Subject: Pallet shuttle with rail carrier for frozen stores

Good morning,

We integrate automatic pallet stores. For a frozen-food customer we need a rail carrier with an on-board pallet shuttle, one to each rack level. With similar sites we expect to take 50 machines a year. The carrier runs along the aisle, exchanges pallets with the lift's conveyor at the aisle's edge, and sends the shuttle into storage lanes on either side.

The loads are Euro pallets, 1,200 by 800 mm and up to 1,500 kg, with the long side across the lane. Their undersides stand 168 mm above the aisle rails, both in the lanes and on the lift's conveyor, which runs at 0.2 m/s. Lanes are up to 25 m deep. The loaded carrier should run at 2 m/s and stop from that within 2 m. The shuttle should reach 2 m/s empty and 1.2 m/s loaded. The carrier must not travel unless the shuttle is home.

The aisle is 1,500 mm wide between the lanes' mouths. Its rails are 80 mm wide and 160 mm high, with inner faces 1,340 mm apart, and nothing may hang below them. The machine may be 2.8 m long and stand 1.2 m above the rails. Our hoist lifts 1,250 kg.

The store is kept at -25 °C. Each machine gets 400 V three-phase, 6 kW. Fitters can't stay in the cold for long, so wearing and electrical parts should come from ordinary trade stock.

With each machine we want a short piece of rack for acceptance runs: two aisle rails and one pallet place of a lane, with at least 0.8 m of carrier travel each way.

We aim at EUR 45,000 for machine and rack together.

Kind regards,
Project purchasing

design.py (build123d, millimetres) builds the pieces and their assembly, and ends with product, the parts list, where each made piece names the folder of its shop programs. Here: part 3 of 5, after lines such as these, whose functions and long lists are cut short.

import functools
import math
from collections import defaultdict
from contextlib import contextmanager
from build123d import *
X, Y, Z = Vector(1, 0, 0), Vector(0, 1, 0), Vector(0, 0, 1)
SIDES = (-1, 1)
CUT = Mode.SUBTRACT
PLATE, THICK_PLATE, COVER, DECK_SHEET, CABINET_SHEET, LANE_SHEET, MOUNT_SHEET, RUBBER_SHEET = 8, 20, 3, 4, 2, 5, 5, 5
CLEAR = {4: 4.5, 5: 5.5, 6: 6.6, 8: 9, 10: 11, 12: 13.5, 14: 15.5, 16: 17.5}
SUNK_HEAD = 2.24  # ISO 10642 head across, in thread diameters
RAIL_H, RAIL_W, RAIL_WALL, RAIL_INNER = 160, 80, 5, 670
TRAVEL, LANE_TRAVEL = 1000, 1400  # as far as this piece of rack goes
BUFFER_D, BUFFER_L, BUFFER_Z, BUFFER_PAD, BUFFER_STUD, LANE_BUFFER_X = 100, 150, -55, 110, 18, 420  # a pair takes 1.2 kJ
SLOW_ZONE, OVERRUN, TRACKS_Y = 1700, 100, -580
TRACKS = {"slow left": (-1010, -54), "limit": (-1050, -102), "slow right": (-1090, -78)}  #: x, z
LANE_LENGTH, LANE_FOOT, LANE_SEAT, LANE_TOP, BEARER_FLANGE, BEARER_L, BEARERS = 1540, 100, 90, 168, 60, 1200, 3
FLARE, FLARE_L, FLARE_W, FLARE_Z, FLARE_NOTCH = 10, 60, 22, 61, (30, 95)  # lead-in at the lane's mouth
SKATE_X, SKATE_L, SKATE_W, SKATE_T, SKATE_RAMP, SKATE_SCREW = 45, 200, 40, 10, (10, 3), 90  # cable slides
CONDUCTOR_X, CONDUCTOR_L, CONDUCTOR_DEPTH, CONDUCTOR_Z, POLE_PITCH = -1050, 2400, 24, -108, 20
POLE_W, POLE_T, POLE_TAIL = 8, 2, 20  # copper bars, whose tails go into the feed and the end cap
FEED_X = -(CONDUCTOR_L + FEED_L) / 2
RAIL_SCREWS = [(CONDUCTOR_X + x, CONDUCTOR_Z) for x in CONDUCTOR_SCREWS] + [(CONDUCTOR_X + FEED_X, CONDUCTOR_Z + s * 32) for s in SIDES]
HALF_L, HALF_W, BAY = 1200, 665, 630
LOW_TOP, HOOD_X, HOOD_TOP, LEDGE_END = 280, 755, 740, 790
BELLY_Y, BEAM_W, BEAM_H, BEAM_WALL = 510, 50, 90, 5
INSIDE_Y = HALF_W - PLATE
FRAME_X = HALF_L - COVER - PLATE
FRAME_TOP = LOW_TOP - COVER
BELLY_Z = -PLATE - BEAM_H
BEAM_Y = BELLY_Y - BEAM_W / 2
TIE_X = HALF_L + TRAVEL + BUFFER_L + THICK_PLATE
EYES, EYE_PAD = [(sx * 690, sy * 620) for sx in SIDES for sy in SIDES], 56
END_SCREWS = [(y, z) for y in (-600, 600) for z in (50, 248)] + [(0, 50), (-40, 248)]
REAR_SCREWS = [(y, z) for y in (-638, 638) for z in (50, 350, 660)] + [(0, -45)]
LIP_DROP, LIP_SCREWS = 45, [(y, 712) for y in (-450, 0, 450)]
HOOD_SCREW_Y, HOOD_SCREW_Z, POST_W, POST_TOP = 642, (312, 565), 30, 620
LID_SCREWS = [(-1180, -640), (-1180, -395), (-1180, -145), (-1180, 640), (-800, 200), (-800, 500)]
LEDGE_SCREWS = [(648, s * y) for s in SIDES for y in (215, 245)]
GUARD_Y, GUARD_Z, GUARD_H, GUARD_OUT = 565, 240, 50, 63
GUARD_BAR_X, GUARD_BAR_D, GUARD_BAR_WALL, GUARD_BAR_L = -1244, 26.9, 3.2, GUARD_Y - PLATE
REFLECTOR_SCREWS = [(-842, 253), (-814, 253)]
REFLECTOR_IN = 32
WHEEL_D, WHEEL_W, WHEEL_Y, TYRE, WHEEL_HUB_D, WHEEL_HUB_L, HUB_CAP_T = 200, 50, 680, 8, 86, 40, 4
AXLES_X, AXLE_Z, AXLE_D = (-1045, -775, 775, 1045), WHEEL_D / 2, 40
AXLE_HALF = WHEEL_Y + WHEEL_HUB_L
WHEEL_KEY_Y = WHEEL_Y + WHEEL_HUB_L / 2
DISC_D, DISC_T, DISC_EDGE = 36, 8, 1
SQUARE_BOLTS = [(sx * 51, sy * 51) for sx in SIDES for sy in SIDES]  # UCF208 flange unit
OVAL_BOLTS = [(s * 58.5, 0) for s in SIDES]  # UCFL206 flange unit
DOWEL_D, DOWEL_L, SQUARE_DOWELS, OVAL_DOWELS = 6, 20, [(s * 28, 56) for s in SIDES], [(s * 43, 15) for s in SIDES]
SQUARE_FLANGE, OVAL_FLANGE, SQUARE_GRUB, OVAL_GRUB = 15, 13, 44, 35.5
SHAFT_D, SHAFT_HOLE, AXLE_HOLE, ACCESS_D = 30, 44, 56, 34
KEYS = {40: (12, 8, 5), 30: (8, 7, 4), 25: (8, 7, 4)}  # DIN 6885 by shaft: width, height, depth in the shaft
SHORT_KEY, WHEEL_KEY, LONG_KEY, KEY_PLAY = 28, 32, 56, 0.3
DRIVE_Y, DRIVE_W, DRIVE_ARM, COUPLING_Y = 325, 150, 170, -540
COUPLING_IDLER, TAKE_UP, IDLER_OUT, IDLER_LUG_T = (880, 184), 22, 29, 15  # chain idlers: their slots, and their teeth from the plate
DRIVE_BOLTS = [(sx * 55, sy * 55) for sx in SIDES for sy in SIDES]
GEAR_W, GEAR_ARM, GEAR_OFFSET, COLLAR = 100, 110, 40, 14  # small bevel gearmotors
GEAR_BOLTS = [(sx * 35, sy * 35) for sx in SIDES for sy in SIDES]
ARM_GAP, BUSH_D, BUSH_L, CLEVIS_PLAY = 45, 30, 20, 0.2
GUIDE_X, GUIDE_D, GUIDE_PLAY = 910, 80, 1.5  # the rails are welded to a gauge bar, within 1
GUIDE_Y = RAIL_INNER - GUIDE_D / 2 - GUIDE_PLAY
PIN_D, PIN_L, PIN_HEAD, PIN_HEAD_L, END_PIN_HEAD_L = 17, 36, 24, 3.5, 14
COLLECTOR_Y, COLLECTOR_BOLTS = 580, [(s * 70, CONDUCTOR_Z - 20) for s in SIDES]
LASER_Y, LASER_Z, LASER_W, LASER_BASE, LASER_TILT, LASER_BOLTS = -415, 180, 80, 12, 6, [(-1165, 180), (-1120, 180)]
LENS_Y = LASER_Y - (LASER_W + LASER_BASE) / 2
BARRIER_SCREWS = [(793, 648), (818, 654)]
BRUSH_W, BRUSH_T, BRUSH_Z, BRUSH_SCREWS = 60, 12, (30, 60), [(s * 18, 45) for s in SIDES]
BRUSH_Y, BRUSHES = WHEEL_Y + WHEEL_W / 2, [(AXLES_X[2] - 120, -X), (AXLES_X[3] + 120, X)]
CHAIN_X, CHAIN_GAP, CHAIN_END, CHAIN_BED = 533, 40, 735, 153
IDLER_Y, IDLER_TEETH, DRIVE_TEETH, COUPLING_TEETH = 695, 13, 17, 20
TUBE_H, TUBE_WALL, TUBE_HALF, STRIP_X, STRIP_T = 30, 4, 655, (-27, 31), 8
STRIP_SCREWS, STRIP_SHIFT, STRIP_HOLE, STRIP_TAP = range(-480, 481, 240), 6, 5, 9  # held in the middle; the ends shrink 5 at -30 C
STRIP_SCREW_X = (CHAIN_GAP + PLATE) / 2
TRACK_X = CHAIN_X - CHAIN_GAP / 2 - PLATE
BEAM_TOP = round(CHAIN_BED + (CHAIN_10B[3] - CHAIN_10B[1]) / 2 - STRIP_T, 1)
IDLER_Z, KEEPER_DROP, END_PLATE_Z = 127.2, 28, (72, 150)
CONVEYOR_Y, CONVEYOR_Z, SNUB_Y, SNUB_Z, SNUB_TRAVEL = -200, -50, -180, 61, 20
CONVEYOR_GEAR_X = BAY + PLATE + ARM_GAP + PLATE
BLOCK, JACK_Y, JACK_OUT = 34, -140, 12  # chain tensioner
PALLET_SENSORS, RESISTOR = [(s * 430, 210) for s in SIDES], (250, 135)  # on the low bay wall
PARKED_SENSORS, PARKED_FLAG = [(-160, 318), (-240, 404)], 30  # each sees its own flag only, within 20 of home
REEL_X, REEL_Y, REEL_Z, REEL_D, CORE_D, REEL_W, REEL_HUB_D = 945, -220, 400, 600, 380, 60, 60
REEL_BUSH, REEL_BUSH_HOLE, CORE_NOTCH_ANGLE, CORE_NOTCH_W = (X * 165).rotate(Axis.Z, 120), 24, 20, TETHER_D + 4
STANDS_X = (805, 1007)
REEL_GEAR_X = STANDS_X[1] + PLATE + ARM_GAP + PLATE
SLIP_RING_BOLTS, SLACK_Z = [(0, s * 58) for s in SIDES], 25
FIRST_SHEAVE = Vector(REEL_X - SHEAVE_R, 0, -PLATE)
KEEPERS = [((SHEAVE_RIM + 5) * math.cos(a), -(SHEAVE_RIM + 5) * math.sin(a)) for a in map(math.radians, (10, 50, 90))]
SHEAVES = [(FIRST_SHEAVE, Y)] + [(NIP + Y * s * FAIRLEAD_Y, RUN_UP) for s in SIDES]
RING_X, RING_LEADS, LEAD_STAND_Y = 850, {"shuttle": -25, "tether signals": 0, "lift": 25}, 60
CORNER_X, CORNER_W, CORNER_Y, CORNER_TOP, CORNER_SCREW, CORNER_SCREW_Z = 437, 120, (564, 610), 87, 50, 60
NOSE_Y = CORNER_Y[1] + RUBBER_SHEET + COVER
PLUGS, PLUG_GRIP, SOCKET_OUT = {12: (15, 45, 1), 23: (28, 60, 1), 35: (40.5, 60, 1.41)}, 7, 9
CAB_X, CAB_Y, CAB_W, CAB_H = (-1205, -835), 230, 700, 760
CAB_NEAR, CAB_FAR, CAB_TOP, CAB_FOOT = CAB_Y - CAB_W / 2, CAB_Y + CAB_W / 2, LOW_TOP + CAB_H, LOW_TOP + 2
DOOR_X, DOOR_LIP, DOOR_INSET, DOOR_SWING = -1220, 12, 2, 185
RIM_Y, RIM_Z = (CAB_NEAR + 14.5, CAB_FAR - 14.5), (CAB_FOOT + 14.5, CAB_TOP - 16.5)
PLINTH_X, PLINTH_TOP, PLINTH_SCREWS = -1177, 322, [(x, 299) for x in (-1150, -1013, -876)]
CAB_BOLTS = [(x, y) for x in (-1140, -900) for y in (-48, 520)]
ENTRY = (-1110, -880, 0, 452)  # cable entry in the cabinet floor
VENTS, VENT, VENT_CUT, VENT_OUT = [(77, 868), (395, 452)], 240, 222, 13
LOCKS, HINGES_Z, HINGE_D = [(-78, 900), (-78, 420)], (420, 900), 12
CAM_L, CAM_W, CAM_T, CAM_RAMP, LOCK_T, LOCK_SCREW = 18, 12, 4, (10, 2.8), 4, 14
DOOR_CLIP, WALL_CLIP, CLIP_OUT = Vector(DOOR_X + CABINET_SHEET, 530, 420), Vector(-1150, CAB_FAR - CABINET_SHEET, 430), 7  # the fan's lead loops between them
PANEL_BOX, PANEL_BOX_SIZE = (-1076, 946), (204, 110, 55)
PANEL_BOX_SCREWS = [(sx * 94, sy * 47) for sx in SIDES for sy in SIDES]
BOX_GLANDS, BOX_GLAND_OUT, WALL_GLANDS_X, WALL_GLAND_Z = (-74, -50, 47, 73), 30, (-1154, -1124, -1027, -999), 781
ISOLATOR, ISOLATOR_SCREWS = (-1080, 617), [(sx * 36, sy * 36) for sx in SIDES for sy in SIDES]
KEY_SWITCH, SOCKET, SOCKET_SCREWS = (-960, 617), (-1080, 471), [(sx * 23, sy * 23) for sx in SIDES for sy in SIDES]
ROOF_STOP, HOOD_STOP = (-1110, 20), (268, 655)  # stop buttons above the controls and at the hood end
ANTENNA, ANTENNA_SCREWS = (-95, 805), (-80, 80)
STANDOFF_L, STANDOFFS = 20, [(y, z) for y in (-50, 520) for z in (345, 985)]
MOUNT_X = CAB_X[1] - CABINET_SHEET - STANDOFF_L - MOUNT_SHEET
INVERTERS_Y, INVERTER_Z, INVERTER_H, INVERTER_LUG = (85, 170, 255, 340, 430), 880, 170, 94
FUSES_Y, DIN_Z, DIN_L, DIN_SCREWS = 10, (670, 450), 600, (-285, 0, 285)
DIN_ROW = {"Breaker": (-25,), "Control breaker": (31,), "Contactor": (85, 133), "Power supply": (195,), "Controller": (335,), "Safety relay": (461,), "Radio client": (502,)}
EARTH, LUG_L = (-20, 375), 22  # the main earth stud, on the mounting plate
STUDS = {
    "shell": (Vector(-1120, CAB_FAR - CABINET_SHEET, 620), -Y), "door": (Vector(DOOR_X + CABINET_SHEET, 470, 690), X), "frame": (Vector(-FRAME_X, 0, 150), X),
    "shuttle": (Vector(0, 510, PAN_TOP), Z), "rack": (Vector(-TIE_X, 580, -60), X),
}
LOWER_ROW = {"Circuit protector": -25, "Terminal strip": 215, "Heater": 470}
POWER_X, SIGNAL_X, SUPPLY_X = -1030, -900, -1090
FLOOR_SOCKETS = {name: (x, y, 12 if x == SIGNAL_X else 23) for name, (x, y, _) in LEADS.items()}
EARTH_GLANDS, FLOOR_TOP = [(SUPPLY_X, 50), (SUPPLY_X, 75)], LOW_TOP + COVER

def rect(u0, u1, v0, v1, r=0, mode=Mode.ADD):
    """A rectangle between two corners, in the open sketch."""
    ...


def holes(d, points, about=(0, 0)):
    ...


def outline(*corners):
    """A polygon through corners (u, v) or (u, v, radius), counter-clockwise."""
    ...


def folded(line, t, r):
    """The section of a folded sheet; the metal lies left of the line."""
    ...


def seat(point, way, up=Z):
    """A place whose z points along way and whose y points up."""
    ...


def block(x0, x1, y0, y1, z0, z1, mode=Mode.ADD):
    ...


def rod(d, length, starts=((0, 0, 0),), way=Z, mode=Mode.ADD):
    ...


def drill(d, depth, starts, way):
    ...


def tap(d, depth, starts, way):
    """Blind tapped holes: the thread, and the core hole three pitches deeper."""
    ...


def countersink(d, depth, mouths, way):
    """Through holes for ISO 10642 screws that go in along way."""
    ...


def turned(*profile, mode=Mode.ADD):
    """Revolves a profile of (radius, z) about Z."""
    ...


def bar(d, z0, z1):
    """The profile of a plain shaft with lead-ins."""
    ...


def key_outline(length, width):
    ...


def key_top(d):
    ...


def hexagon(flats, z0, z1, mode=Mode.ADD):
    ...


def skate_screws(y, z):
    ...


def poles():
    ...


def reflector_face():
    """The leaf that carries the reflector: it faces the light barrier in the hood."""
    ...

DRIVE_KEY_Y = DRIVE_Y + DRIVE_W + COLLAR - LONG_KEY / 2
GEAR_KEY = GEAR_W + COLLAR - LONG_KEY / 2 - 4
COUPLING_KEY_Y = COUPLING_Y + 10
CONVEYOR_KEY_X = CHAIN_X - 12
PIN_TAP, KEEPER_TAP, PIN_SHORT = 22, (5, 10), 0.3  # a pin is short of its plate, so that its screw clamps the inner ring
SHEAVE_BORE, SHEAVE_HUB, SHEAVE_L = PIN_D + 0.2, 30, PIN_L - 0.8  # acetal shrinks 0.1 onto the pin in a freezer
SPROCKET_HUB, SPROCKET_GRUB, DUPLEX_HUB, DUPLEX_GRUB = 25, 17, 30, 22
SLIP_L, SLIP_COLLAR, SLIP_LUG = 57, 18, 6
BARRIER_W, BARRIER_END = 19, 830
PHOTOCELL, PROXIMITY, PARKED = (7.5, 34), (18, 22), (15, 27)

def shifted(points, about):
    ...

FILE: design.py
def make_hinge_pin():
    with BuildPart() as part:
        turned((0, -40), (HINGE_D / 2, -40, 4), (HINGE_D / 2, 0), (3.5, 0), (3.5, 18), (0, 18))
        block(0, 24, -HINGE_D / 2, -1, -36, -4)
    return part.part


def make_hinge_socket():
    with BuildPart() as part:
        turned((3.55, 0), (HINGE_D / 2, 0), (HINGE_D / 2, 40, 4), (0, 40), (0, 19), (3.55, 19))
        block(-9, -4, -HINGE_D / 2 - DOOR_INSET, 0, 4, 36)
    return part.part


def make_door_lock():
    r = CAM_W / 2
    with BuildPart() as part:
        with BuildSketch():
            SlotOverall(44, 24, rotation=90)
        extrude(amount=LOCK_T)
        countersink(4, LOCK_T, [(0, -LOCK_SCREW, LOCK_T)], -Z)  # a screw keeps it from turning and sliding
        turned((0, -12), (r, -12), (r, -6), (r + 0.7, -3), (r + 0.7, -CABINET_SHEET), (r, -CABINET_SHEET), (r, 0), (0, 0))  # its bead catches behind the door
        drill(7.1, 16, [(0, 0, -12)], Z)
        drill(10.1, 4, [(0, 0, 0)], Z)
    return part.part


def make_lock_cam():
    """Shut: the cam lies behind the cabinet's frame; its ramp has drawn the door onto the seal."""
    back = DOOR_X - CAB_X[0] - COVER - CAM_T
    with BuildPart() as part:
        with BuildSketch(Plane.XY.offset(back)), Locations(((CAM_L - CAM_W / 2) / 2, 0)):
            SlotOverall(CAM_L + CAM_W / 2, CAM_W)
        extrude(amount=CAM_T)
        with BuildSketch(Plane.YZ), Locations((-CAM_W / 2, back + CAM_T)):
            Polygon((0, -CAM_RAMP[1]), (CAM_RAMP[0], 0), (0, 0), align=None)
        extrude(amount=CAM_L + 2, both=True, mode=CUT)
        turned((0, back), (4, back), (4, -12.1), (3.5, -12.1), (3.5, 0), (5, 0), (5, 3.5), (0, 3.5))
        block(-1, 1, -5, 5, 1, 4, CUT)  # key slot
    return part.part


def louvred_vent():
    half, slats = VENT_CUT / 2 - 0.2, 14
    with BuildSketch(mode=Mode.PRIVATE) as face:
        RectangleRounded(VENT, VENT, 8)
    extrude(face.sketch, VENT_OUT, taper=12)
    block(-half, half, -half, half, -14, 0)
    for s in SIDES:
        block(-20, 20, s * (half - 1), s * (half + 0.8), -4, -CABINET_SHEET)  # catches
    block(-half + 1.5, half - 1.5, -half + 1.5, half - 1.5, -14, 2, CUT)
    with BuildSketch(mode=Mode.PRIVATE) as slots:
        with GridLocations(15, 0, slats, 1):
            Polygon((-8, VENT_OUT + 1), (1, 1), (9, 1), (0, VENT_OUT + 1), align=None)
    extrude(Plane.YZ * slots.sketch, half - 8, both=True, mode=CUT)


def make_outlet_vent():
    with BuildPart() as part:
        louvred_vent()
    return part.part


def make_filter_fan():
    half = VENT_CUT / 2 - 0.2
    with BuildPart() as part:
        louvred_vent()
        block(-half, half, -half, half, -16, -14)
        rod(160, 50, [(0, 0, -16)], -Z)
        drill(150, 52, [(0, 0, -14)], -Z)
        rod(60, 40, [(0, 0, -24)], -Z)
        with Locations((0, 0, -44)), PolarLocations(52, 7):
            Box(50, 34, 2, rotation=(35, 0, 0))
    return part.part


def make_plinth():
    near, far = CAB_NEAR - COVER, CAB_FAR + COVER
    with BuildPart() as part:
        with BuildSketch(Plane.YZ.offset(PLINTH_X)):
            add(folded([(near, PLINTH_TOP), (near, FRAME_TOP), (far, FRAME_TOP), (far, PLINTH_TOP)], COVER, 2))
        extrude(amount=CAB_X[1] - PLINTH_X)
        with BuildSketch(Plane.XY.offset(FRAME_TOP)):
            rect(*ENTRY, 10)
            with Locations(*CAB_BOLTS):
                Circle(CLEAR[8] / 2)
        extrude(amount=COVER, mode=CUT)
        drill(CLEAR[6], far - near, [(x, near, z) for x, z in PLINTH_SCREWS], Y)
    return part.part


def make_mounting_plate():
    with BuildPart() as part:
        with BuildSketch(Plane.YZ):
            rect(CAB_Y - DIN_L / 2 - 5, CAB_Y + DIN_L / 2 + 5, 325, 1005, 5)
            holes(CLEAR[6], STANDOFFS)
            holes(5, [(y, INVERTER_Z + s * INVERTER_LUG) for y in (FUSES_Y, *INVERTERS_Y) for s in SIDES])
            holes(5, [(CAB_Y + u, z) for u in DIN_SCREWS for z in DIN_Z])
            holes(CLEAR[6], [EARTH])
        extrude(amount=MOUNT_SHEET)
    return part.part


def make_din_rail():  # EN 60715, 35 x 7.5
    with BuildPart() as part:
        with BuildSketch(Plane.YZ):
            add(folded([(-17.5, 6.5), (-13.5, 6.5), (-13.5, 0), (13.5, 0), (13.5, 6.5), (17.5, 6.5)], 1, 0.8))
        extrude(amount=DIN_L / 2, both=True)
        drill(CLEAR[5], 1, [(u, 0, 0) for u in DIN_SCREWS], Z)
    return part.part


def din_device(width, height, depth, ways=1):
    """A device on the 35 mm rail, with its terminal steps; it stands on the plate's z = 0."""
    half, step = height / 2, 0.7 * depth
    with BuildPart() as part:
        with BuildSketch(Plane.YZ):
            add(outline((-half, 4.5), (half, 4.5), (half, step), (half - 18, step), (half - 18, depth, 2), (18 - half, depth, 2), (18 - half, step), (-half, step)))
            rect(-17.6, 17.6, 6.4, 7.5, mode=CUT)
            rect(-16.9, 16.9, 4, 6.4, mode=CUT)
        extrude(amount=width / 2, both=True)
        if ways > 1:
            with Locations((0, 0, depth)), GridLocations(width / ways, 0, ways - 1, 1):
                Box(0.8, height, 4, mode=CUT)
    return part.part


# Rail devices: width, height, depth, ways
DEVICES = {
    "Breaker": (54, 90, 76, 3), "Control breaker": (54, 90, 76, 3), "Contactor": (45, 85, 105, 3), "Power supply": (70, 125, 125, 1), "Controller": (200, 117, 80, 8),
    "Safety relay": (45, 100, 120, 2), "Radio client": (26, 140, 125, 1), "Terminal strip": (400, 60, 68, 80), "Heater": (60, 100, 60, 6),
    "Circuit protector": (45, 90, 120, 4),
}


def inverter(width, depth):
    half = INVERTER_H / 2
    with BuildPart() as part:
        block(-width / 2, width / 2, -half, half, 0, depth)
        block(-width / 2 + 8, width / 2 - 8, -half - 18, half + 18, 0, 3)
        with Locations((0, 0, 35)), GridLocations(10, 0, int(width / 10) - 1, 1):
            Box(5, INVERTER_H, 45, mode=CUT)  # heat sink
        block(-width / 2 + 10, width / 2 - 10, 10, half - 12, depth - 2, depth, CUT)  # keypad
        drill(CLEAR[5], 3, [(0, s * INVERTER_LUG, 0) for s in SIDES], Z)
    return part.part


def make_small_inverter():
    return inverter(73, 190)


def make_large_inverter():
    return inverter(100, 200)


def make_brake_resistor():
    return inverter(50, 75)


def make_link_fuses():  # a pair for each small inverter
    half = INVERTER_H / 2
    with BuildPart() as part:
        block(-25, 25, -half, half, 0, 60)
        block(-17, 17, -half - 18, half + 18, 0, 3)
        with Locations((0, 0, 60)), GridLocations(0, 17.5, 1, 8):
            Box(40, 16, 30)
        drill(CLEAR[5], 3, [(0, s * INVERTER_LUG, 0) for s in SIDES], Z)
    return part.part


def make_panel_box():
    """The connection box for the hand-held panel, its back on z = 0."""
    (width, height, depth), seam = PANEL_BOX_SIZE, 61
    with BuildPart() as part:
        with BuildSketch(Plane.XZ):
            add(outline((-width / 2, 0), (width / 2, 0), (width / 2, depth - 4, 3), (seam, depth - 1), (seam, depth + 1), (0, depth + 4, 400), (-seam, depth + 1), (-seam, depth - 1), (-width / 2, depth - 4, 3)))
            for s in SIDES:
                for z in (8, 18, 28):
                    rect(s * (width / 2 - 3), s * width / 2, z, z + 4, mode=CUT)  # ribs
                rect(s * seam, s * (seam + 3), depth - 6, depth + 2, mode=CUT)  # seams of the side covers
        extrude(amount=height / 2, both=True)
        drill(4, 10, [(u, v, 0) for u, v in PANEL_BOX_SCREWS], Z)
        corners = [(u, v, depth - 8) for u, v in PANEL_BOX_SCREWS]
        drill(9, 10, corners, Z)
        rod(7, 3, corners)  # the cover's screws
        drill(3, 2, [(u, v, z + 1) for u, v, z in corners], Z)
        drill(4, 3, [(s * 6, -38, depth + 1) for s in SIDES], Z)  # lamps
        drill(16, 9, [(u, -height / 2, BOX_GLAND_OUT) for u in BOX_GLANDS], Y)
        rod(30, 12, [(0, -height / 2, BOX_GLAND_OUT)], -Y)  # the panel's socket
        drill(22, 9, [(0, -height / 2 - 12, BOX_GLAND_OUT)], Y)
    return part.part


def gland(d, flats, height):
    with BuildPart() as part:
        turned((0, -8), (d / 2, -8), (d / 2, 0), (flats / 2 - 1, 0), (flats / 2 - 1, height, 4), (0, height))
        hexagon(flats, 0, 3.5)
        hexagon(flats, 5.5, height - 5)
        drill(6.5, height + 8, [(0, 0, -8)], Z)
    return part.part


def make_box_gland():
    return gland(16, 20, 22)


def make_wall_gland():
    return gland(12, 16, 15)


def make_cable_marker():
    with BuildPart() as part:
        turned((2.6, -9), (4.5, -9), (4.5, 9), (2.6, 9))
    return part.part


def make_socket_cap():
    with BuildPart() as part:
        turned((7, -30), (9, -30), (9, -12), (3, -8), (3, 0), (0.6, 0), (0.6, -14), (7, -14))  # the cord is knotted inside
    return part.part


def make_isolator_body():
    with BuildPart() as part:
        block(-42, 42, -42, 42, -10, 0)
        block(-35, 35, -40, 40, -80, -10)
        drill(4, 10, [(u, v, 0) for u, v in ISOLATOR_SCREWS], -Z)
        rod(8, 24)
    return part.part


def make_isolator_plate():
    with BuildPart() as part:
        with BuildSketch():
            RectangleRounded(87, 87, 4)
            holes(CLEAR[4], ISOLATOR_SCREWS)
            holes(12, [(0, 0)])
        extrude(amount=6)
    return part.part


def make_isolator_handle():
    with BuildPart() as part:
        turned((0, 0), (41, 0), (40, 18, 2), (35, 18), (34, 10), (0, 10))
        with BuildSketch(Plane.XY.offset(10)):
            add(outline((-34, 0, 2), (-22, -9), (40, -8, 3), (40, 8, 3), (-22, 9)))
        extrude(amount=24)
        drill(8, 16, [(0, 0, 0)], Z)
    return part.part


def make_key_switch():
    with BuildPart() as part:
        turned((0, -40), (11, -40), (11, 0), (14.5, 0), (14.5, 6, 2), (10, 6), (10, 14, 2), (0, 14))
        with BuildSketch(Plane.YZ):
            rect(-19, 13, 12, 30, 5)
        extrude(amount=3, both=True)
    return part.part


def make_stop_button():
    with BuildPart() as part:
        turned((0, -40), (11, -40), (11, 0), (14.5, 0), (14.5, 8), (10, 8), (10, 18), (20, 18), (20, 30, 8), (0, 30))
    return part.part


def make_ring_nut():
    with BuildPart() as part:
        hexagon(28, 0, 6)
        drill(22, 6, [(0, 0, 0)], Z)
    return part.part


def make_service_socket():
    with BuildPart() as part:
        with BuildSketch():
            RectangleRounded(58, 58, 5)
            holes(CLEAR[4], SOCKET_SCREWS)
        extrude(amount=3)
        turned((0, -25), (15, -25), (15, 3), (21, 3), (21, 14), (0, 14))
        turned((0, 2), (12.5, 2), (12.5, 11), (12, 11), (12, 14), (0, 14), mode=CUT)
        block(-9, 9, 18, 27, 3, 18)  # the cap's hinge
    return part.part


def make_service_cap():
    with BuildPart() as part:
        turned((10.5, 7), (11.5, 7), (12.4, 10), (12.4, 11), (11.9, 11), (11.9, 14), (17.5, 14), (17.5, 26, 3), (8, 26), (8, 25), (0, 25), (0, 22), (10.5, 22))
    return part.part


def make_antenna():
    with BuildPart() as part:
        with BuildSketch():
            RectangleRounded(44, 205, 4)
        extrude(amount=30)
        drill(4, 10, [(0, z, 0) for z in ANTENNA_SCREWS], Z)
    return part.part


# ---------------------------------------------------------------- standard fasteners

HEX = {4: (7, 2.8, 3.2), 5: (8, 3.5, 4.7), 6: (10, 4, 5.2), 8: (13, 5.3, 6.8), 10: (16, 6.4, 8.4), 14: (21, 8.8, 12.8)}  # flats, head, nut


def shank(d, length):
    return [(0, -length), (d / 2 - 0.6, -length), (d / 2, 0.6 - length)]


def make_bolt(d, length):  # ISO 4017
    with BuildPart() as part:
        turned(*shank(d, length), (d / 2, 0), (0, 0))
        hexagon(HEX[d][0], 0, HEX[d][1])
    return part.part


def make_cap_screw(d, length):  # ISO 4762
    head = {4: 7, 5: 8.5, 6: 10, 8: 13, 10: 16}[d] / 2
    with BuildPart() as part:
        turned(*shank(d, length), (d / 2, 0), (head, 0), (head, 0.9 * d), (head - 0.1 * d, d), (0, d))
        hexagon(math.ceil(0.75 * d), d / 2, d, CUT)
    return part.part


def make_button_screw(d, length):  # ISO 7380
    head, height = {4: 7.6, 5: 9.5, 6: 10.5, 10: 17.5}[d] / 2, 0.55 * d
    with BuildPart() as part:
        turned(*shank(d, length), (d / 2, 0), (head, 0), (head, 0.15 * height), (0.8 * head, 0.7 * height, d / 2), (0.42 * head, height), (0, height))
        hexagon(0.6 * d, 0.3 * height, height, CUT)
    return part.part


def make_sunk_screw(d, length):  # ISO 10642
    with BuildPart() as part:
        turned(*shank(d, length), (d / 2, (1 - SUNK_HEAD) * d / 2), (SUNK_HEAD * d / 2, 0), (0, 0))
        hexagon(0.6 * d, -0.44 * d, 0, CUT)
    return part.part


GRUB_L = 8


def make_set_screw(d):  # ISO 4026
    with BuildPart() as part:
        turned(*shank(d, GRUB_L), (d / 2, 0), (0, 0))
        hexagon(d / 2, -3, 0, CUT)
    return part.part


def make_lock_nut(d):  # ISO 7040
    flats, _, height = HEX[d]
    with BuildPart() as part:
        hexagon(flats, 0, height)
        rod(0.93 * flats, {4: 5, 5: 6.2, 6: 7, 10: 11.4, 14: 17}[d])
        drill(d, 20, [(0, 0, 0)], Z)
    return part.part


def make_washer():  # ISO 7089 M4
    with BuildPart() as part:
        turned((2.15, 0), (4.5, 0), (4.5, 0.8), (2.15, 0.8))
    return part.part


def make_weld_stud():  # ISO 13918 PT
    with BuildPart() as part:
        turned((0, 0), (3.75, 0), (3.75, 1), (3, 1), (3, 12), (0, 12))
    return part.part


def make_nut(d, flats=None, height=None):  # ISO 4032, or a thin ISO 4035
    with BuildPart() as part:
        hexagon(flats or HEX[d][0], 0, height or HEX[d][2])
        drill(d, 20, [(0, 0, 0)], Z)
    return part.part


def make_lock_washer():  # DIN 6798 A
    with BuildPart() as part:
        turned((3.2, 0), (5.5, 0), (5.5, 0.7), (3.2, 0.7))
    return part.part


def make_cable_clip():
    with BuildPart() as part:
        block(-9.5, 9.5, -9.5, 9.5, 0, 3)
        rod(9, 5, [(0, -2.5, CLIP_OUT)], Y)
        drill(4.2, 5, [(0, -2.5, CLIP_OUT)], Y)
    return part.part


def make_earth_lug():  # DIN 46234
    with BuildPart() as part:
        with BuildSketch():
            Circle(6)
            rect(-3, 3, -12, 0)
            holes(6.4, [(0, 0)])
        extrude(amount=1)
        rod(6, LUG_L - 11, [(0, -11, 3)], -Y)
    return part.part


STANDOFF_TAP = 9


def make_standoff():  # ISO 13918 ID
    with BuildPart() as part:
        rod(10, STANDOFF_L)
        tap(6, STANDOFF_TAP, [(0, 0, STANDOFF_L)], -Z)
    return part.part


SPRING_PIN_L = 60


def make_spring_pin(d, length):  # ISO 8752; 0.5 larger when free, drawn as driven in and without its slot
    with BuildPart() as part:
        turned(*bar(d + 0.08, 0, length))
        drill(0.6 * d, length, [(0, 0, 0)], Z)
    return part.part


def make_key(d, length):
    """DIN 6885 A, lying as it does in a shaft of diameter d along Z."""
    width, height, _ = KEYS[d]
    with BuildPart() as part:
        extrude(Plane((0, 0, 0), Z, Y) * key_outline(length, width), height)
    return part.part


# ---------------------------------------------------------------- how it goes together

PLACES, BODIES, JOINS, JOINTS, COUPLES, GROUPS = defaultdict(list), defaultdict(list), [], [], [], []
STEPS, HOME = [[]], ["rack"]


def world(point):
    return list(Vector(*point) + Z * RAIL_H)


def copy(piece, place=Location(), body=None):
    """Enters one more copy of a piece, and gives its name."""
    PLACES[piece].append(Pos(0, 0, RAIL_H) * place)
    name = f"{piece}-{len(PLACES[piece])}"
    BODIES[body or HOME[-1]].append(name)
    return name


def put(names, way=None, travel=0, then=(), **how):
    """One step of the order; then: the further moves of the way in, counted outward."""
    if then:
        how["path"] = [list(move) for move in (way * travel, *then)]
    elif way:
        how.update({"from": list(way), "travel": travel})
    STEPS[-1].append({"put": names, **how})
    return names


def fit(piece, place=Location(), way=None, travel=150, body=None, **how):
    return put([copy(piece, place, body)], way, travel, **how)[0]


def screws(piece, points, way, body=None, then=(), travel=None):
    """Screws or nuts whose heads face along way. Screws that have no lock nut go in with medium threadlocker."""
    size = piece.rpartition("x")[2]
    return put([copy(piece, seat(p, way), body) for p in points], way, travel or (int(size) + 1 if size.isdigit() else 20), then)

def join(how, name, *others):
    JOINS.extend([name, other, how] for other in others)
    return name


def weld(name, *others):
    return join("weld", name, *others)


def hinge(name, point, axis, **more):
    JOINTS.append({"name": name, "type": "hinge", "on": HOME[-1], "moves": name, "at": world(point), "axis": list(axis), **more})
    return name


@contextmanager
def built_aside(name, way=None, travel=0, body=None, **how):
    STEPS.append([])
    HOME.append(body or HOME[-1])
    yield
    HOME.pop()
    GROUPS.append({"group": name, "steps": STEPS.pop()})
    put(["@" + name], way, travel, **how)


def set_screw(point, radius, body, way=Z, then=(), travel=70, d=6):
    screws(f"Set screw M{d}x{GRUB_L}", [Vector(*point) + way * (radius + GRUB_L)], way, body, then, travel)


def key(d, length, point, axis, body, slide=0, up=Z, then=()):
    """Lays a key into its shaft, or drops it in beside the hub and slides it under."""
    place = seat(Vector(*point) + up * (d / 2 - KEYS[d][2]), axis, up)
    how = {"way": axis, "travel": slide, "then": [up * 20, *then]} if slide else {"way": up, "travel": 20}
    return fit(f"Key {KEYS[d][0]}x{KEYS[d][1]}x{length}", place, body=body, **how)


def flange_unit(kind, point, way, body, out, slide=2, up=Z, pinned_to=None):
    """Bolts a flange unit to the plate behind point; it comes from out, and slides home along its axis. Two pins locate those of the wheel axles."""
    housing, _ = put([copy(f"{kind} housing", seat(point, way)), copy(f"{kind} insert", seat(point, way, up), body)], way, slide, [out])
    bolts, dowels, flange = (SQUARE_BOLTS, SQUARE_DOWELS, SQUARE_FLANGE) if kind == "Square" else (OVAL_BOLTS, OVAL_DOWELS, OVAL_FLANGE)
    spots = [point + Z.cross(way) * u + Z * v for u, v in bolts]
    if pinned_to:
        pins = [copy("Locating pin", seat(point + Z.cross(way) * u + Z * v - way * PLATE, way)) for u, v in dowels]
        put([join("press", pin, housing, pinned_to) for pin in pins], -way, DOWEL_L + 2)
    outer, inner = ([p - way * PLATE for p in spots], -way), ([p + way * flange for p in spots], way)
    if kind == "Square":
        screws("Bolt M14x45", *outer)
        screws("Lock nut M14", *inner, then=[out], travel=slide)
    else:
        screws("Lock nut M14", *outer, then=[out], travel=2)
        screws("Bolt M14x40", *inner, then=[out])


def earth_lug(point, way, then=()):
    for piece, height in (("Lock washer", 0), ("Earth lug", 0.7), ("Nut M6", 1.7)):
        screws(piece, [point + way * height], way, then=then)


def earth_stud(name, on, then=()):
    point, way = STUDS[name]
    weld(fit("Weld stud", seat(point, way), way, 20, then=then), on)
    earth_lug(point + way, way, then)


def retain(point, way, body):
    fit("Retaining disc", seat(point, way), way, 20, body)
    screws("Sunk screw M10x30", [Vector(*point) + way * DISC_T], way, body)


def on_pin(wheel, race_piece, name, point, way, come, travel=100, shift=0):
    """A roller on its headed pin, which a screw draws against the plate behind point."""
    point, body = Vector(*point), hinge(name, point, way)
    with built_aside(name, come, travel):
        parts = put([copy(wheel, seat(point + way * shift, way), body)] + ([copy(race_piece, seat(point, way))] if race_piece else []))
        fit("Roller pin", seat(point if race_piece else point - way * PIN_SHORT, way), way, PIN_L + 5)
    return parts[0]


def hollow_drive(case, output, arm, bolts, screw, point, way, body, reach, come, travel, up=Z, clevis=False):
    """A hollow-shaft gearmotor on its rubber-bushed torque arm, which is bolted between two lugs or onto a spacer."""
    place, point = seat(point, way), Vector(*point)
    eye = point + Z.cross(way) * reach - way * PLATE / 2
    if not clevis:
        fit("Torque spacer", seat(eye - way * (PLATE / 2 + ARM_GAP), way), way, 30)
    with built_aside(case.lower(), come, travel):
        put([copy(case, place), copy(output, seat(point, way, up), body)])
        lever = fit(arm, place, -way, 30)
        screws(screw, [point + Z.cross(way) * u + Z * v - way * PLATE for u, v in bolts], -way)
        join("press", fit("Rubber bush", seat(eye - way * BUSH_L / 2, way), way, 25), lever)
    behind, ahead = (BUSH_L / 2 + PLATE, BUSH_L / 2 + CLEVIS_PLAY + PLATE) if clevis else (1.5 * PLATE + ARM_GAP, BUSH_L / 2)
    screws("Lock nut M10", [eye - way * behind], -way, then=[up * 750], travel=2)
    screws("Bolt M10x50" if clevis else "Bolt M10x80", [eye + way * ahead], way)


def cable_slide(y):
    fit("Cable slide", Pos(SKATE_X, y, -PLATE), Z)
    screws("Sunk screw M4x16", skate_screws(y, SKATE_T - PLATE), Z)


def rack():
    rail_y, mid = RAIL_INNER + RAIL_W / 2, -RAIL_H / 2
    far = fit("Aisle rail", Pos(0, rail_y, mid))
    ties = [weld(fit("Rail tie", Pos(s * (TIE_X + RAIL_W / 2), 0, mid) * Rot(0, 0, 90 - s * 90), -Y, 50), far) for s in SIDES]
    near = weld(fit("Aisle rail", Pos(0, -rail_y, mid) * Rot(0, 0, 180), -Y), *ties)
    mouth, stop_y = RAIL_INNER + RAIL_W, LANE_TRAVEL + NOSE_Y + BUFFER_L + THICK_PLATE
    backs = [mouth + k * (LANE_LENGTH - BEARER_FLANGE) / (BEARERS - 1) for k in range(BEARERS)]
    bearers = [weld(fit("Lane bearer", Pos(0, mouth, -RAIL_H), Y), far)]
    lanes = [weld(fit("Lane rail", Pos(s * TRACK_X, mouth + LANE_LENGTH / 2, 0) * Rot(0, 0, 90 - s * 90), Z), *bearers) for s in SIDES]
    bearers += [weld(fit("Lane bearer", Pos(0, y, -RAIL_H), X, BEARER_L), *lanes) for y in backs[1:]]
    for s, lane in zip(SIDES, lanes):
        weld(fit("Lane flare", Pos(s * TRACK_X, mouth, FLARE_Z) * Rot(0, 90 - s * 90, 0), s * X), lane)
        for y, bearer in zip(backs, bearers):
            weld(fit("Lane rib", Pos(s * TRACK_X, y + BEARER_FLANGE / 2, 0) * Rot(0, 0, 90 - s * 90), s * X), lane, bearer)
    stop = weld(fit("Lane stop", Pos(0, stop_y + RAIL_W / 2, RAIL_H / 2), Z, 200), *lanes)
    pads = [(Vector(s * TIE_X, t * BEAM_Y, BUFFER_Z), -s * X, tie) for s, tie in zip(SIDES, ties) for t in SIDES]
    pads += [(Vector(s * LANE_BUFFER_X, stop_y, CORNER_SCREW_Z), -Y, stop) for s in SIDES]
    for point, way, on in pads:
        weld(fit("Buffer pad", seat(point, way), way, 20, then=[Z * 200]), on)
    target = Vector(-TIE_X - RAIL_W + 20, LENS_Y, 0)
    post = weld(fit("Target post", Pos(target), Z), ties[0])
    earth_stud("rack", ties[0], [Z * 200])
    join("glue", fit("Target foil", Pos(target + Z * LASER_Z), X), post)
    for y in backs[:-1]:
        cable_slide(y + BEARER_FLANGE / 2)
    for s, name in zip(SIDES, ("slow left", "slow right")):
        for piece, (x, z), middle in (("Slow-down strip", TRACKS[name], TRAVEL + (OVERRUN - SLOW_ZONE) / 2), ("End marker", TRACKS["limit"], TRAVEL)):
            join("glue", fit(piece, Pos(x + s * middle, -RAIL_INNER, z), Y, 20, then=[Z * 200]), near)
    put([copy(piece, Pos(CONDUCTOR_X, RAIL_INNER, CONDUCTOR_Z + z)) for piece, z in [("Conductor rail", 0), *(("Conductor bar", z) for z in poles())]], -Y, 150)
    fit("Mains feed", Pos(CONDUCTOR_X + FEED_X, RAIL_INNER, CONDUCTOR_Z), -X, POLE_TAIL + 2, then=[Z * 200])
    screws("Button screw M5x30", [(x, RAIL_INNER - CONDUCTOR_DEPTH, z) for x, z in RAIL_SCREWS], -Y, then=[Z * 200], travel=70)
    for point, way, _ in pads:
        screws("Buffer", [point + way * THICK_PLATE], way, then=[Z * 200])


def carrier_frame():
    """MAG welded and painted as one; then its earth lug and grommets."""
    base = fit("Base plate")
    beams = [weld(fit("Belly beam", Pos(0, s * BEAM_Y, BELLY_Z + BEAM_H / 2), -Z), base) for s in SIDES]
    crosses = [weld(fit("Cross plate", Pos(s * (BAY + PLATE / 2), 0, 0), -Z), base, *beams) for s in SIDES]
    weld(fit("Cable tray", way=-Z), *crosses)
    weld(fit("Sheave lug", Pos(FIRST_SHEAVE - Y * PIN_L / 2), -Z), base)
    weld(fit("Fairlead bracket", way=-Z), base)
    weld(fit("Sensor plate", Pos(0, TRACKS_Y, 0), -Z), base)
    weld(fit("Collector plate", Pos(CONDUCTOR_X, COLLECTOR_Y, 0), -Z), base)
    for s in SIDES:
        guard_x = CHAIN_X + CHAIN_GAP / 2 + PLATE / 2
        track = weld(fit("Track plate", Pos(s * (TRACK_X + PLATE / 2), 0, 0) * Rot(0, 0, 90 - s * 90), Z), base)
        tube = weld(fit("Chain tube", Pos(s * CHAIN_X, 0, BEAM_TOP - TUBE_H / 2), Z), track)
        guard = weld(fit("Chain guard", Pos(s * guard_x, 0, 0), s * X, 50), base, tube)
        weld(fit("Jack lug", Pos(s * (guard_x + PLATE / 2), JACK_Y, SNUB_Z) * Rot(0, 0, 90 - s * 90), s * X, 40), guard)
        for t in SIDES:
            weld(fit("End plate", Pos(s * (guard_x + 2), t * IDLER_Y, 0) * Rot(0, 0, 90 - t * 90), t * Y), guard)
    for x in STANDS_X:
        weld(fit("Reel stand", Pos(x, REEL_Y, 0), Z), base)
    stand = weld(fit("Lead stand", Pos(RING_X, LEAD_STAND_Y, 0), Z), base)
    for y in (-BUSH_L / 2, BUSH_L / 2 + CLEVIS_PLAY + PLATE):
        weld(fit("Torque lug", Pos(AXLES_X[3] - DRIVE_ARM, DRIVE_Y - PLATE / 2 + y, 0), Z), base)
    weld(fit("Idler lug", Pos(COUPLING_IDLER[0], COUPLING_Y + IDLER_OUT, 0), Z), base)
    low_wall = weld(fit("Low bay wall", Pos(-BAY - PLATE / 2, 0, 0), Z), base)
    tall_wall = weld(fit("Tall bay wall", Pos(BAY + PLATE / 2, 0, 0), Z), base)
    front = weld(fit("Front frame", Pos(-FRAME_X - PLATE / 2, 0, 0), -X), base, *beams)
    rear = weld(fit("Rear frame", Pos(FRAME_X + PLATE / 2, 0, 0), X), base, *beams)
    lows = [weld(fit("Low side", Pos(0, s * (HALF_W - PLATE / 2), 0), s * Y), base, low_wall, front) for s in SIDES]
    talls = [weld(fit("Tall side", Pos(0, s * (HALF_W - PLATE / 2), 0), s * Y), base, tall_wall, rear) for s in SIDES]
    top = weld(fit("Top frame", Pos(0, 0, FRAME_TOP), Z), low_wall, front, *lows)
    weld(fit("Laser lug", Pos(0, LASER_Y, 0), X, 60), top)
    ledge = weld(fit("Ledge", Pos(0, 0, FRAME_TOP), -X, 200), tall_wall, *talls)
    for s, side in zip(SIDES, talls):
        weld(fit("Hood post", Pos(HOOD_X + COVER, s * HOOD_SCREW_Y, 0), -X), side, ledge)
        for x, _ in BRUSHES:
            weld(fit("Brush lug", Pos(x, s * HALF_W, 0) * Rot(0, 0, 90 - s * 90), s * Y), side)
    for x, y in EYES:
        weld(fit("Eye pad", Pos(x, y, FRAME_TOP), Z), top if x < 0 else ledge)
    earth_stud("frame", front, [X * 60, -Z * 400])
    join("glue", fit("Stand grommet", Pos(RING_X, LEAD_STAND_Y, REEL_Z), Y, 20, then=[Z * 400]), stand)
    for s, cross in zip(SIDES, crosses):
        join("glue", fit("Tray grommet", Pos(s * (BAY + PLATE + RUBBER_SHEET / 2), 0, 0), s * X, 20, then=[-Z * 150]), cross)


def frame_fittings():
    for n, (x, y) in enumerate(((s * GUIDE_X, t * GUIDE_Y) for s in SIDES for t in SIDES), 1):
        on_pin("Guide roller", "Guide roller race", f"guide roller {n}", (x, y, -PLATE), -Z, -Z)
        screws("Bolt M10x25", [(x, y, 0)], Z, travel=HOOD_TOP)
    screws("Photocell", [(STANDS_X[0], REEL_Y, SLACK_Z)], -X, then=[Z * 75, -Y * 230, X * 700], travel=12)
    fit("Brake resistor", seat((-BAY - PLATE, *RESISTOR), -X), -X, 55, then=[Z * 300])
    screws("Button screw M5x10", [(-BAY - PLATE - 3, RESISTOR[0], RESISTOR[1] + s * INVERTER_LUG) for s in SIDES], -X, then=[Z * 300], travel=100)
    screws("Button screw M5x10", [(x, y, FRAME_TOP) for x, y in LEDGE_SCREWS], Z)
    for s in SIDES:
        cable_slide(s * BEAM_Y)
        for x, way in BRUSHES:
            face = Vector(x, s * BRUSH_Y, 0) + way * PLATE / 2
            fit("Rail brush", seat(face, way), way, 20, then=[Y * s * 150])
            screws("Button screw M5x20", [face + way * BRUSH_T + Y * u + Z * v for u, v in BRUSH_SCREWS], way)


def conveyor():
    shaft, centre = hinge("conveyor", (0, CONVEYOR_Y, CONVEYOR_Z), X), Vector(0, CONVEYOR_Y, CONVEYOR_Z)
    drivers = [fit("Conveyor sprocket", seat(centre + X * s * CHAIN_X, -s * X, -Z), -Z, 100, shaft) for s in SIDES]
    with built_aside("conveyor shaft", X, 2100, shaft):
        fit("Conveyor shaft", seat(centre, X, -Z))
        for s in SIDES:
            key(SHAFT_D, SHORT_KEY, centre + X * s * CONVEYOR_KEY_X, X, shaft, up=-Z)
    for s in SIDES:
        flange_unit("Oval", centre + X * s * (BAY + PLATE), s * X, shaft, -Z * 150, 200, -Z)
        set_screw(centre + X * s * (BAY + PLATE + OVAL_GRUB), SHAFT_D / 2, shaft, -Z)
        set_screw(centre + X * s * (CHAIN_X - DUPLEX_GRUB), key_top(SHAFT_D), shaft, -Z)
    key(SHAFT_D, LONG_KEY, centre - X * (CONVEYOR_GEAR_X + GEAR_KEY), X, shaft, up=-Z)
    hollow_drive("Conveyor gearmotor", "Conveyor output", "Short torque arm", GEAR_BOLTS, "Cap screw M8x20", centre - X * CONVEYOR_GEAR_X, -X, shaft, GEAR_ARM, -X, 140, -Z)
    set_screw(centre - X * (CONVEYOR_GEAR_X + GEAR_W + COLLAR / 2 - 1), key_top(SHAFT_D), shaft, -Z)
    for s, driver, strand in zip(SIDES, drivers, ("left", "right")):
        inner, outer, out = s * (CHAIN_X - CHAIN_GAP / 2), s * (CHAIN_X + CHAIN_GAP / 2), s * X
        snub = Vector(outer, SNUB_Y, SNUB_Z)
        wheels = {f"{strand} snub": on_pin("Idler", "Idler race", f"{strand} snub", snub, -out, -Y, 650, CHAIN_GAP / 2)}
        fit("Tension block", seat(snub + out * PLATE, out), Z)
        screws("Bolt M10x45", [snub + out * (PLATE + THICK_PLATE)], out)
        screws("Bolt M8x40", [snub + out * (PLATE + JACK_OUT) + Y * (BLOCK / 2 + 40)], Y)
        for t, end in zip(SIDES, ("near", "far")):
            point, name = Vector(inner, t * IDLER_Y, IDLER_Z), f"{strand} {end} idler"
            wheels[name] = put([copy("Idler", seat(point + out * CHAIN_GAP / 2, out), hinge(name, point, X)), copy("Idler race", seat(point, out))], t * Y, 100)[0]
            fit("Idler pin", seat(point, out), out, PIN_L + END_PIN_HEAD_L + 5)
            screws("Button screw M10x25", [point - out * PLATE], -out)
            face = point + out * (PIN_L + END_PIN_HEAD_L)
            fit("Pin keeper", seat(face, out), out, 20)
            screws("Button screw M5x10", [face + out * COVER - Z * drop for drop in (0, KEEPER_DROP)], out)
        fit("Wear strip", Pos(s * CHAIN_X, 0, BEAM_TOP) * Rot(0, 0, 90 - s * 90), Z)
        for piece, height in (("Washer", 0), ("Button screw M4x16", 0.8)):
            screws(piece, [(s * (CHAIN_X + STRIP_SCREW_X), y, BEAM_TOP + STRIP_T + height) for y in STRIP_SCREWS], Z, travel=150)
        chain = fit("Conveyor chain", seat((s * CHAIN_X, 0, 0), X), in_place="wound")
        for name, wheel in wheels.items():
            COUPLES.append({"follows": name, "drive": shaft, "between": [wheel, driver], "belt": chain, **({"crossed": True} if "snub" in name else {})})


def running_gear():
    axles, sprockets = [hinge(f"axle {n}", (x, 0, AXLE_Z), Y) for n, x in enumerate(AXLES_X, 1)], []
    for x, axle in zip(AXLES_X, axles):
        for n, s in enumerate(SIDES, 1):
            flange_unit("Square", Vector(x, s * INSIDE_Y, AXLE_Z), -s * Y, axle, X * math.copysign(700, x), 170, pinned_to=f"{'Tall' if x > 0 else 'Low'} side-{n}")
    for n, (x, axle) in enumerate(zip(AXLES_X, axles), 1):
        centre = Vector(x, 0, AXLE_Z)
        if n == 4:
            hollow_drive("Travel gearmotor", "Travel output", "Long torque arm", DRIVE_BOLTS, "Cap screw M10x25", centre + Y * DRIVE_Y, Y, axle, DRIVE_ARM, Z, 750, clevis=True)
        if x > 0:
            sprockets.append(fit("Coupling sprocket", seat(centre + Y * COUPLING_Y, Y), X, 600, axle))
        fit("Driven axle" if x > 0 else "Idle axle", seat(centre, Y), Y, 1500, axle)
        if x > 0:
            key(AXLE_D, SHORT_KEY, centre + Y * COUPLING_KEY_Y, Y, axle, SHORT_KEY + 4, then=[X * 45, Z * 700])
            set_screw(centre + Y * (COUPLING_Y + SPROCKET_GRUB), key_top(AXLE_D), axle, then=[X * 700])
        if n == 4:
            key(AXLE_D, LONG_KEY, centre + Y * DRIVE_KEY_Y, Y, axle, LONG_KEY + 1)
            set_screw(centre + Y * (DRIVE_Y + DRIVE_W + COLLAR / 2 - 1), key_top(AXLE_D), axle, then=[X * 700])
        for s in SIDES:
            grub_y = s * (INSIDE_Y - SQUARE_GRUB)
            set_screw(centre + Y * grub_y, AXLE_D / 2, axle, travel=HOOD_TOP, d=8)
            fit("Wheel spacer", seat(centre + Y * s * WHEEL_Y, -s * Y), s * Y, 70, axle)
            key(AXLE_D, WHEEL_KEY, centre + Y * s * WHEEL_KEY_Y, Y, axle)
            place = seat(centre + Y * s * WHEEL_Y, s * Y)
            tread = put([copy("Wheel centre", place, axle), copy("Wheel tyre", place, axle)], s * Y, 60)[1]
            fit("Hub cap", seat(centre + Y * s * AXLE_HALF, s * Y), s * Y, 20, axle)
            retain(centre + Y * s * (AXLE_HALF + HUB_CAP_T), s * Y, axle)
        if n != 3:
            COUPLES.append({"follows": axle, "drive": "travel", "friction": True, "between": [tread, "Aisle rail-1"]})
    pin = Vector(COUPLING_IDLER[0], COUPLING_Y + IDLER_OUT, COUPLING_IDLER[1])
    idler = on_pin("Coupling idler", "Coupling idler race", "coupling idler", pin, -Y, Z, 600)
    screws("Bolt M10x35", [pin + Y * IDLER_LUG_T], Y)
    chain = fit("Coupling chain", seat((0, COUPLING_Y, 0), -Y), in_place="wound")
    COUPLES.append({"follows": "coupling idler", "drive": "axle 4", "between": [idler, sprockets[1]], "belt": chain})
    COUPLES.append({"follows": "axle 3", "drive": "axle 4", "between": sprockets, "belt": chain})


def cable_reel():
    centre = Vector(0, REEL_Y, REEL_Z)
    reel, left, right = hinge("reel", centre + X * REEL_X, X), centre + X * STANDS_X[0], centre + X * (STANDS_X[1] + PLATE)
    flange_unit("Oval", left, -X, reel, Z * 400)
    ring = seat(left + X * PLATE, X)
    put([copy("Slip ring", ring), copy("Slip ring rotor", ring, reel)], X, 60)
    screws("Cap screw M6x14", [left + X * (PLATE + SLIP_LUG) + Z * v for _, v in SLIP_RING_BOLTS], X, then=[Z * 400], travel=90)
    with built_aside("drum", Z, 700, reel):
        hub = fit("Reel hub", seat(centre + X * REEL_X, X))
        flange = weld(fit("Reel flange", seat(centre + X * (REEL_X - (REEL_W + COVER) / 2), X), -X, 20), hub)
        drum = weld(fit("Reel core", seat(centre + X * REEL_X, X), X, 80), flange)
        weld(fit("Reel flange", seat(centre + X * (REEL_X + (REEL_W + COVER) / 2), X), X, 20), hub, drum)
        join("press", fit("Tether bush", seat(centre + Vector(REEL_X - REEL_W / 2, REEL_BUSH.X, REEL_BUSH.Y), X), X, 20, then=[Y * 80 - Z * 30, X * 80]), flange)
    with built_aside("reel shaft", X, 480, reel):
        fit("Reel shaft", seat(centre, X))
        key(SHAFT_D, LONG_KEY, centre + X * REEL_X, X, reel)
    flange_unit("Oval", right, X, reel, Z * 400, 260)
    for point in (left - X * OVAL_GRUB, right + X * OVAL_GRUB):
        set_screw(point, SHAFT_D / 2, reel)
    set_screw(left + X * (PLATE + SLIP_L + SLIP_COLLAR / 2), SHAFT_D / 2, reel, Y)
    set_screw(centre + X * REEL_X, key_top(SHAFT_D), reel, travel=400)
    key(SHAFT_D, LONG_KEY, centre + X * (REEL_GEAR_X + GEAR_KEY), X, reel)
    hollow_drive("Reel gearmotor", "Reel output", "Short torque arm", GEAR_BOLTS, "Cap screw M8x20", centre + X * REEL_GEAR_X, X, reel, GEAR_ARM, X, 200)
    set_screw(centre + X * (REEL_GEAR_X + GEAR_W + COLLAR / 2 - 1), key_top(SHAFT_D), reel)
    fit("Tether coil", seat(centre + X * REEL_X, X), body=reel, in_place="wound")
    for n, (middle, way) in enumerate(SHEAVES, 1):
        point = middle - way * PIN_L / 2
        on_pin("Sheave", None, f"sheave {n}", point, way, -Z if n == 1 else way, 250, (PIN_L - PIN_SHORT - SHEAVE_L) / 2)
        screws("Bolt M10x25", [point - way * PLATE], -way)
    screws("Bolt M6x35", [FIRST_SHEAVE + Vector(u, -PIN_L / 2 - PLATE, v) for u, v in KEEPERS], -Y)  # they keep a slack tether in the groove


def carrier_sensors():
    put([copy("Photocell", seat((x, TRACKS_Y, z), Y)) for x, z in TRACKS.values()], Y, 10, [-Z * 150])
    screws("Photocell", [(-BAY - PLATE, y, z) for y, z in PALLET_SENSORS], -X)
    for x, y in PARKED_SENSORS[::-1]:
        screws("Parked sensor", [(x, y, -PLATE)], -Z, then=[Vector(-100 - x, 300 - y), -Z * 100], travel=PARKED[0] + 2)
    fit("Stop button", seat((FRAME_X + PLATE, *HOOD_STOP), X), X, 50)
    fit("Ring nut", seat((FRAME_X, *HOOD_STOP), -X), -X, 40, then=[Z * 150])
    fit("Aisle laser", Pos(0, LASER_Y, LASER_Z), -Y, 8, then=[-X * 150])
    screws("Cap screw M6x16", [(x, LASER_Y + PLATE, z) for x, z in LASER_BOLTS], Y)
    for s in SIDES:
        fit("Light barrier", Pos(0, s * (INSIDE_Y - BARRIER_W / 2), 0), Z)
        screws("Button screw M5x20", [(x, s * HALF_W, z) for x, z in BARRIER_SCREWS], s * Y)


def panel_drops():
    """The four leads from the panel box hang straight between these points."""
    top = PANEL_BOX[1] - PANEL_BOX_SIZE[1] / 2 - 36
    return [(Vector(PANEL_BOX[0] + u, CAB_NEAR - BOX_GLAND_OUT, top), Vector(x, CAB_NEAR - 34, WALL_GLAND_Z)) for u, x in zip(BOX_GLANDS, WALL_GLANDS_X)]


def cabinet():
    t, back = CABINET_SHEET, CAB_X[1]

    def near(points, out=0):
        return [(x, CAB_NEAR - out, z) for x, z in points]

    shell = fit("Cabinet shell")
    floor = weld(fit("Cabinet floor", Pos(0, 0, LOW_TOP), -Z), shell)
    put([weld(copy("Standoff", seat((back - t, y, z), -X)), shell) for y, z in STANDOFFS], -X, 400)
    frame = weld(fit("Cabinet frame", Pos(CAB_X[0], 0, 0), -X), shell)
    for y, z in zip(RIM_Y, RIM_Z):
        weld(fit("Rim upright", Pos(CAB_X[0] - PLATE / 2, y, sum(RIM_Z) / 2), -X), frame)
        weld(fit("Rim rail", Pos(CAB_X[0] - PLATE / 2, CAB_Y, z) * Rot(90, 0, 0), -X), frame)
    weld(fit("Cabinet roof", Pos(0, 0, CAB_TOP), Z), shell, frame)
    pivots = [Pos(DOOR_X + DOOR_LIP + 1, CAB_FAR + HINGE_D / 2, z) for z in HINGES_Z]
    for pivot in pivots:
        weld(fit("Hinge pin", pivot, Y), shell)
    earth_stud("shell", shell, [-Y * 30, -X * 200])
    join("glue", fit("Cable clip", seat(WALL_CLIP, -Y), -Y, 30, then=[-X * 200]), shell)
    for name, size in (("Signal socket", 12), ("Power socket", 23)):
        screws(name, [(x, y, FLOOR_TOP) for x, y, d in FLOOR_SOCKETS.values() if d == size], Z, then=[-X * 400], travel=70)
    screws("Wall gland", [(x, y, FLOOR_TOP) for x, y in EARTH_GLANDS], Z, then=[-X * 400], travel=70)
    screws("Gland nut", [(x, y, LOW_TOP) for x, y in EARTH_GLANDS], -Z)
    fit("Antenna", seat((back, *ANTENNA), X), X)
    screws("Button screw M4x10", [(back - t, ANTENNA[0], ANTENNA[1] + z) for z in ANTENNA_SCREWS], -X)
    with built_aside("switchgear", -X, 500):
        fit("Mounting plate", Pos(MOUNT_X, 0, 0))
        stud = Vector(MOUNT_X, *EARTH)
        screws("Bolt M6x16", [stud + X * MOUNT_SHEET], X)
        earth_lug(stud, -X)
        rails = put([copy("DIN rail", seat((MOUNT_X, CAB_Y, z), -X) * Rot(0, 0, 180)) for z in DIN_Z], -X, 30)
        screws("Button screw M5x6", [(MOUNT_X - 1, CAB_Y + u, z) for u in DIN_SCREWS for z in DIN_Z], -X)
        row = [(name, y, 0) for name, places in DIN_ROW.items() for y in places] + [(name, y, 1) for name, y in LOWER_ROW.items()]
        put([join("snap", copy(name, seat((MOUNT_X, y, DIN_Z[k]), -X)), rails[k]) for name, y, k in row], -X, 30)
        units = zip(["Link fuses", "Conveyor inverter", "Reel inverter", "Shuttle inverter", "Lift inverter", "Travel inverter"], (FUSES_Y, *INVERTERS_Y))
        put([copy(name, seat((MOUNT_X, y, INVERTER_Z), -X)) for name, y in units], -X, 50)
        screws("Button screw M5x8", [(MOUNT_X - 3, y, INVERTER_Z + s * INVERTER_LUG) for y in (FUSES_Y, *INVERTERS_Y) for s in SIDES], -X)
    screws("Button screw M6x12", [(MOUNT_X, y, z) for y, z in STANDOFFS], -X, travel=400)
    fit("Panel box", seat(near([PANEL_BOX])[0], -Y), -Y)
    screws("Button screw M4x8", near(shifted(PANEL_BOX_SCREWS, PANEL_BOX), -t), Y, then=[-X * 400], travel=70)
    screws("Box gland", [(PANEL_BOX[0] + u, CAB_NEAR - BOX_GLAND_OUT, PANEL_BOX[1] - PANEL_BOX_SIZE[1] / 2) for u in BOX_GLANDS], -Z)
    glands = [(x, WALL_GLAND_Z) for x in WALL_GLANDS_X]
    screws("Wall gland", near(glands), -Y)
    screws("Gland nut", near(glands, -t), Y)
    put([copy("Cable marker", seat(a + (b - a) * 0.5, (b - a).normalized())) for a, b in panel_drops()], -Y, 50)
    fit("Socket cap", Pos(*CAP_AT), -Y, 40)
    fit("Isolator body", seat(near([ISOLATOR], -t)[0], -Y), Y, 90, then=[-X * 250])
    fit("Isolator plate", seat(near([ISOLATOR])[0], -Y), -Y, 40)
    screws("Button screw M4x16", near(shifted(ISOLATOR_SCREWS, ISOLATOR), 6), -Y)
    fit("Isolator handle", seat(near([ISOLATOR], 6)[0], -Y), -Y, 40)
    fit("Key switch", seat(near([KEY_SWITCH])[0], -Y), -Y, 50)
    fit("Ring nut", seat(near([KEY_SWITCH], -t)[0], Y), Y, 90, then=[-X * 350])
    fit("Stop button", Pos(*ROOF_STOP, CAB_TOP), Z, 50)
    fit("Ring nut", seat((*ROOF_STOP, CAB_TOP - t), -Z), -Z, 42, then=[-X * 200])
    socket = fit("Service socket", seat(near([SOCKET])[0], -Y), -Y, 40)
    join("snap", fit("Service cap", seat(near([SOCKET])[0], -Y), -Y, 40), socket)
    screws("Button screw M4x12", near(shifted(SOCKET_SCREWS, SOCKET), 3), -Y)
    screws("Lock nut M4", near(shifted(SOCKET_SCREWS, SOCKET), -t), Y, then=[-X * 400], travel=70)
    fit("Plinth", way=-Z)
    for y, way in ((CAB_NEAR, -Y), (CAB_FAR, Y)):
        screws("Button screw M6x16", [Vector(x, y, z) + way * COVER for x, z in PLINTH_SCREWS], way)
        screws("Lock nut M6", [Vector(x, y, z) - way * t for x, z in PLINTH_SCREWS], -way, then=[Z * 40, -X * 400], travel=80)
    return pivots


def door(pivots):
    """It is hung last, while open, and shut by two quarter-turn locks."""
    locks, pivot = ("upper lock", "lower lock"), pivots[0].position
    swing = hinge("door", pivot, -Z, on="carrier", range=[0, DOOR_SWING], after=dict.fromkeys(locks, 90), holds_by="hand")
    with built_aside("door", Z, 20, swing, then=[Y * 200], turn={"at": world(pivot), "axis": list(-Z), "angle": 90}):
        leaf = fit("Door", Pos(DOOR_X, 0, 0))
        for place in pivots:
            weld(fit("Hinge socket", place, Y), leaf)
        earth_stud("door", leaf)
        join("glue", fit("Cable clip", seat(DOOR_CLIP, X), X), leaf)
        join("glue", fit("Door seal", Pos(DOOR_X + CABINET_SHEET, 0, 0), X), leaf)
        for piece, (y, z) in zip(("Outlet vent", "Filter fan"), VENTS):
            join("snap", fit(piece, seat((DOOR_X, y, z), -X), -X, 80), leaf)
    for name, (y, z) in zip(locks, LOCKS):
        point = (DOOR_X, y, z)
        unit = [join("snap", copy("Door lock", seat(point, -X), swing), leaf), copy("Lock cam", seat(point, -X), name)]
        hinge(name, point, -X, on=swing, range=[0, 90], holds_by=unit)
        put(unit, -X, 40, turn={"at": world(point), "axis": list(-X), "angle": 90})
        screws("Sunk screw M4x8", [(DOOR_X - LOCK_T, y, z - LOCK_SCREW)], -X, swing)


def cabinet_plugs():
    """They come up through the well in the floor; the inverters' plugs pass beside the axle."""
    for piece, row, aside in (("Power plug", SUPPLY_X, []), ("Power plug", POWER_X, [X * 70]), ("Signal plug", SIGNAL_X, [])):
        screws(piece, [(x, y, LOW_TOP - SOCKET_OUT + PLUG_GRIP) for x, y, _ in FLOOR_SOCKETS.values() if x == row], -Z, then=[*aside, -Z * 400], travel=15)


def covers():
    fit("Lid", Pos(0, 0, FRAME_TOP), Z, PLATE + 1, then=[X * 700])  # it slides out from under the cabinet
    for x, y in LID_SCREWS:
        screws("Button screw M6x12", [(x, y, LOW_TOP)], Z)
    for x, y in EYES:
        fit("Lifting eye", Pos(x, y, FRAME_TOP + PLATE) * Rot(0, 0, 90 * (x > 0)), Z, 40)
    with built_aside("guard", -X, 100):
        cover = fit("Front cover", Pos(-HALF_L, 0, 0))
        brackets = [weld(fit("Guard bracket", Pos(-HALF_L, y, GUARD_Z), -X), cover) for y in (-GUARD_Y, 0, GUARD_Y)]
        for s, end in zip(SIDES, brackets[::2]):
            weld(fit("Guard bar", Pos(GUARD_BAR_X, s * GUARD_Y / 2, GUARD_Z), -X), end, brackets[1])
    screws("Button screw M6x12", [(-HALF_L, y, z) for y, z in END_SCREWS], -X)
    fit("Rear cover", Pos(HALF_L, 0, 0), X)
    fit("Hood", way=Z, travel=500)
    screws("Button screw M6x12", [(HALF_L, y, z) for y, z in REAR_SCREWS + LIP_SCREWS], X)
    screws("Button screw M6x12", [(HOOD_X, s * HOOD_SCREW_Y, z) for s in SIDES for z in HOOD_SCREW_Z], -X)
    leaf = reflector_face()
    for s, piece in zip(SIDES, ("Near reflector bracket", "Far reflector bracket")):
        point = leaf.from_local_coords((2 * COVER, 0, 0)) + Y * s * (HALF_W - REFLECTOR_IN)
        with built_aside(piece.lower(), s * Y, 100):
            fit(piece, Pos(0, s * HALF_W, 0))
            fit("Reflector", seat(point, leaf.x_dir), leaf.x_dir, 20)
            screws("Button screw M5x20", [point + leaf.x_dir * 9], leaf.x_dir)
            screws("Lock nut M5", [point - leaf.x_dir * COVER], -leaf.x_dir)
        screws("Sunk screw M4x8", [(x, s * (HALF_W + COVER), z) for x, z in REFLECTOR_SCREWS], s * Y)
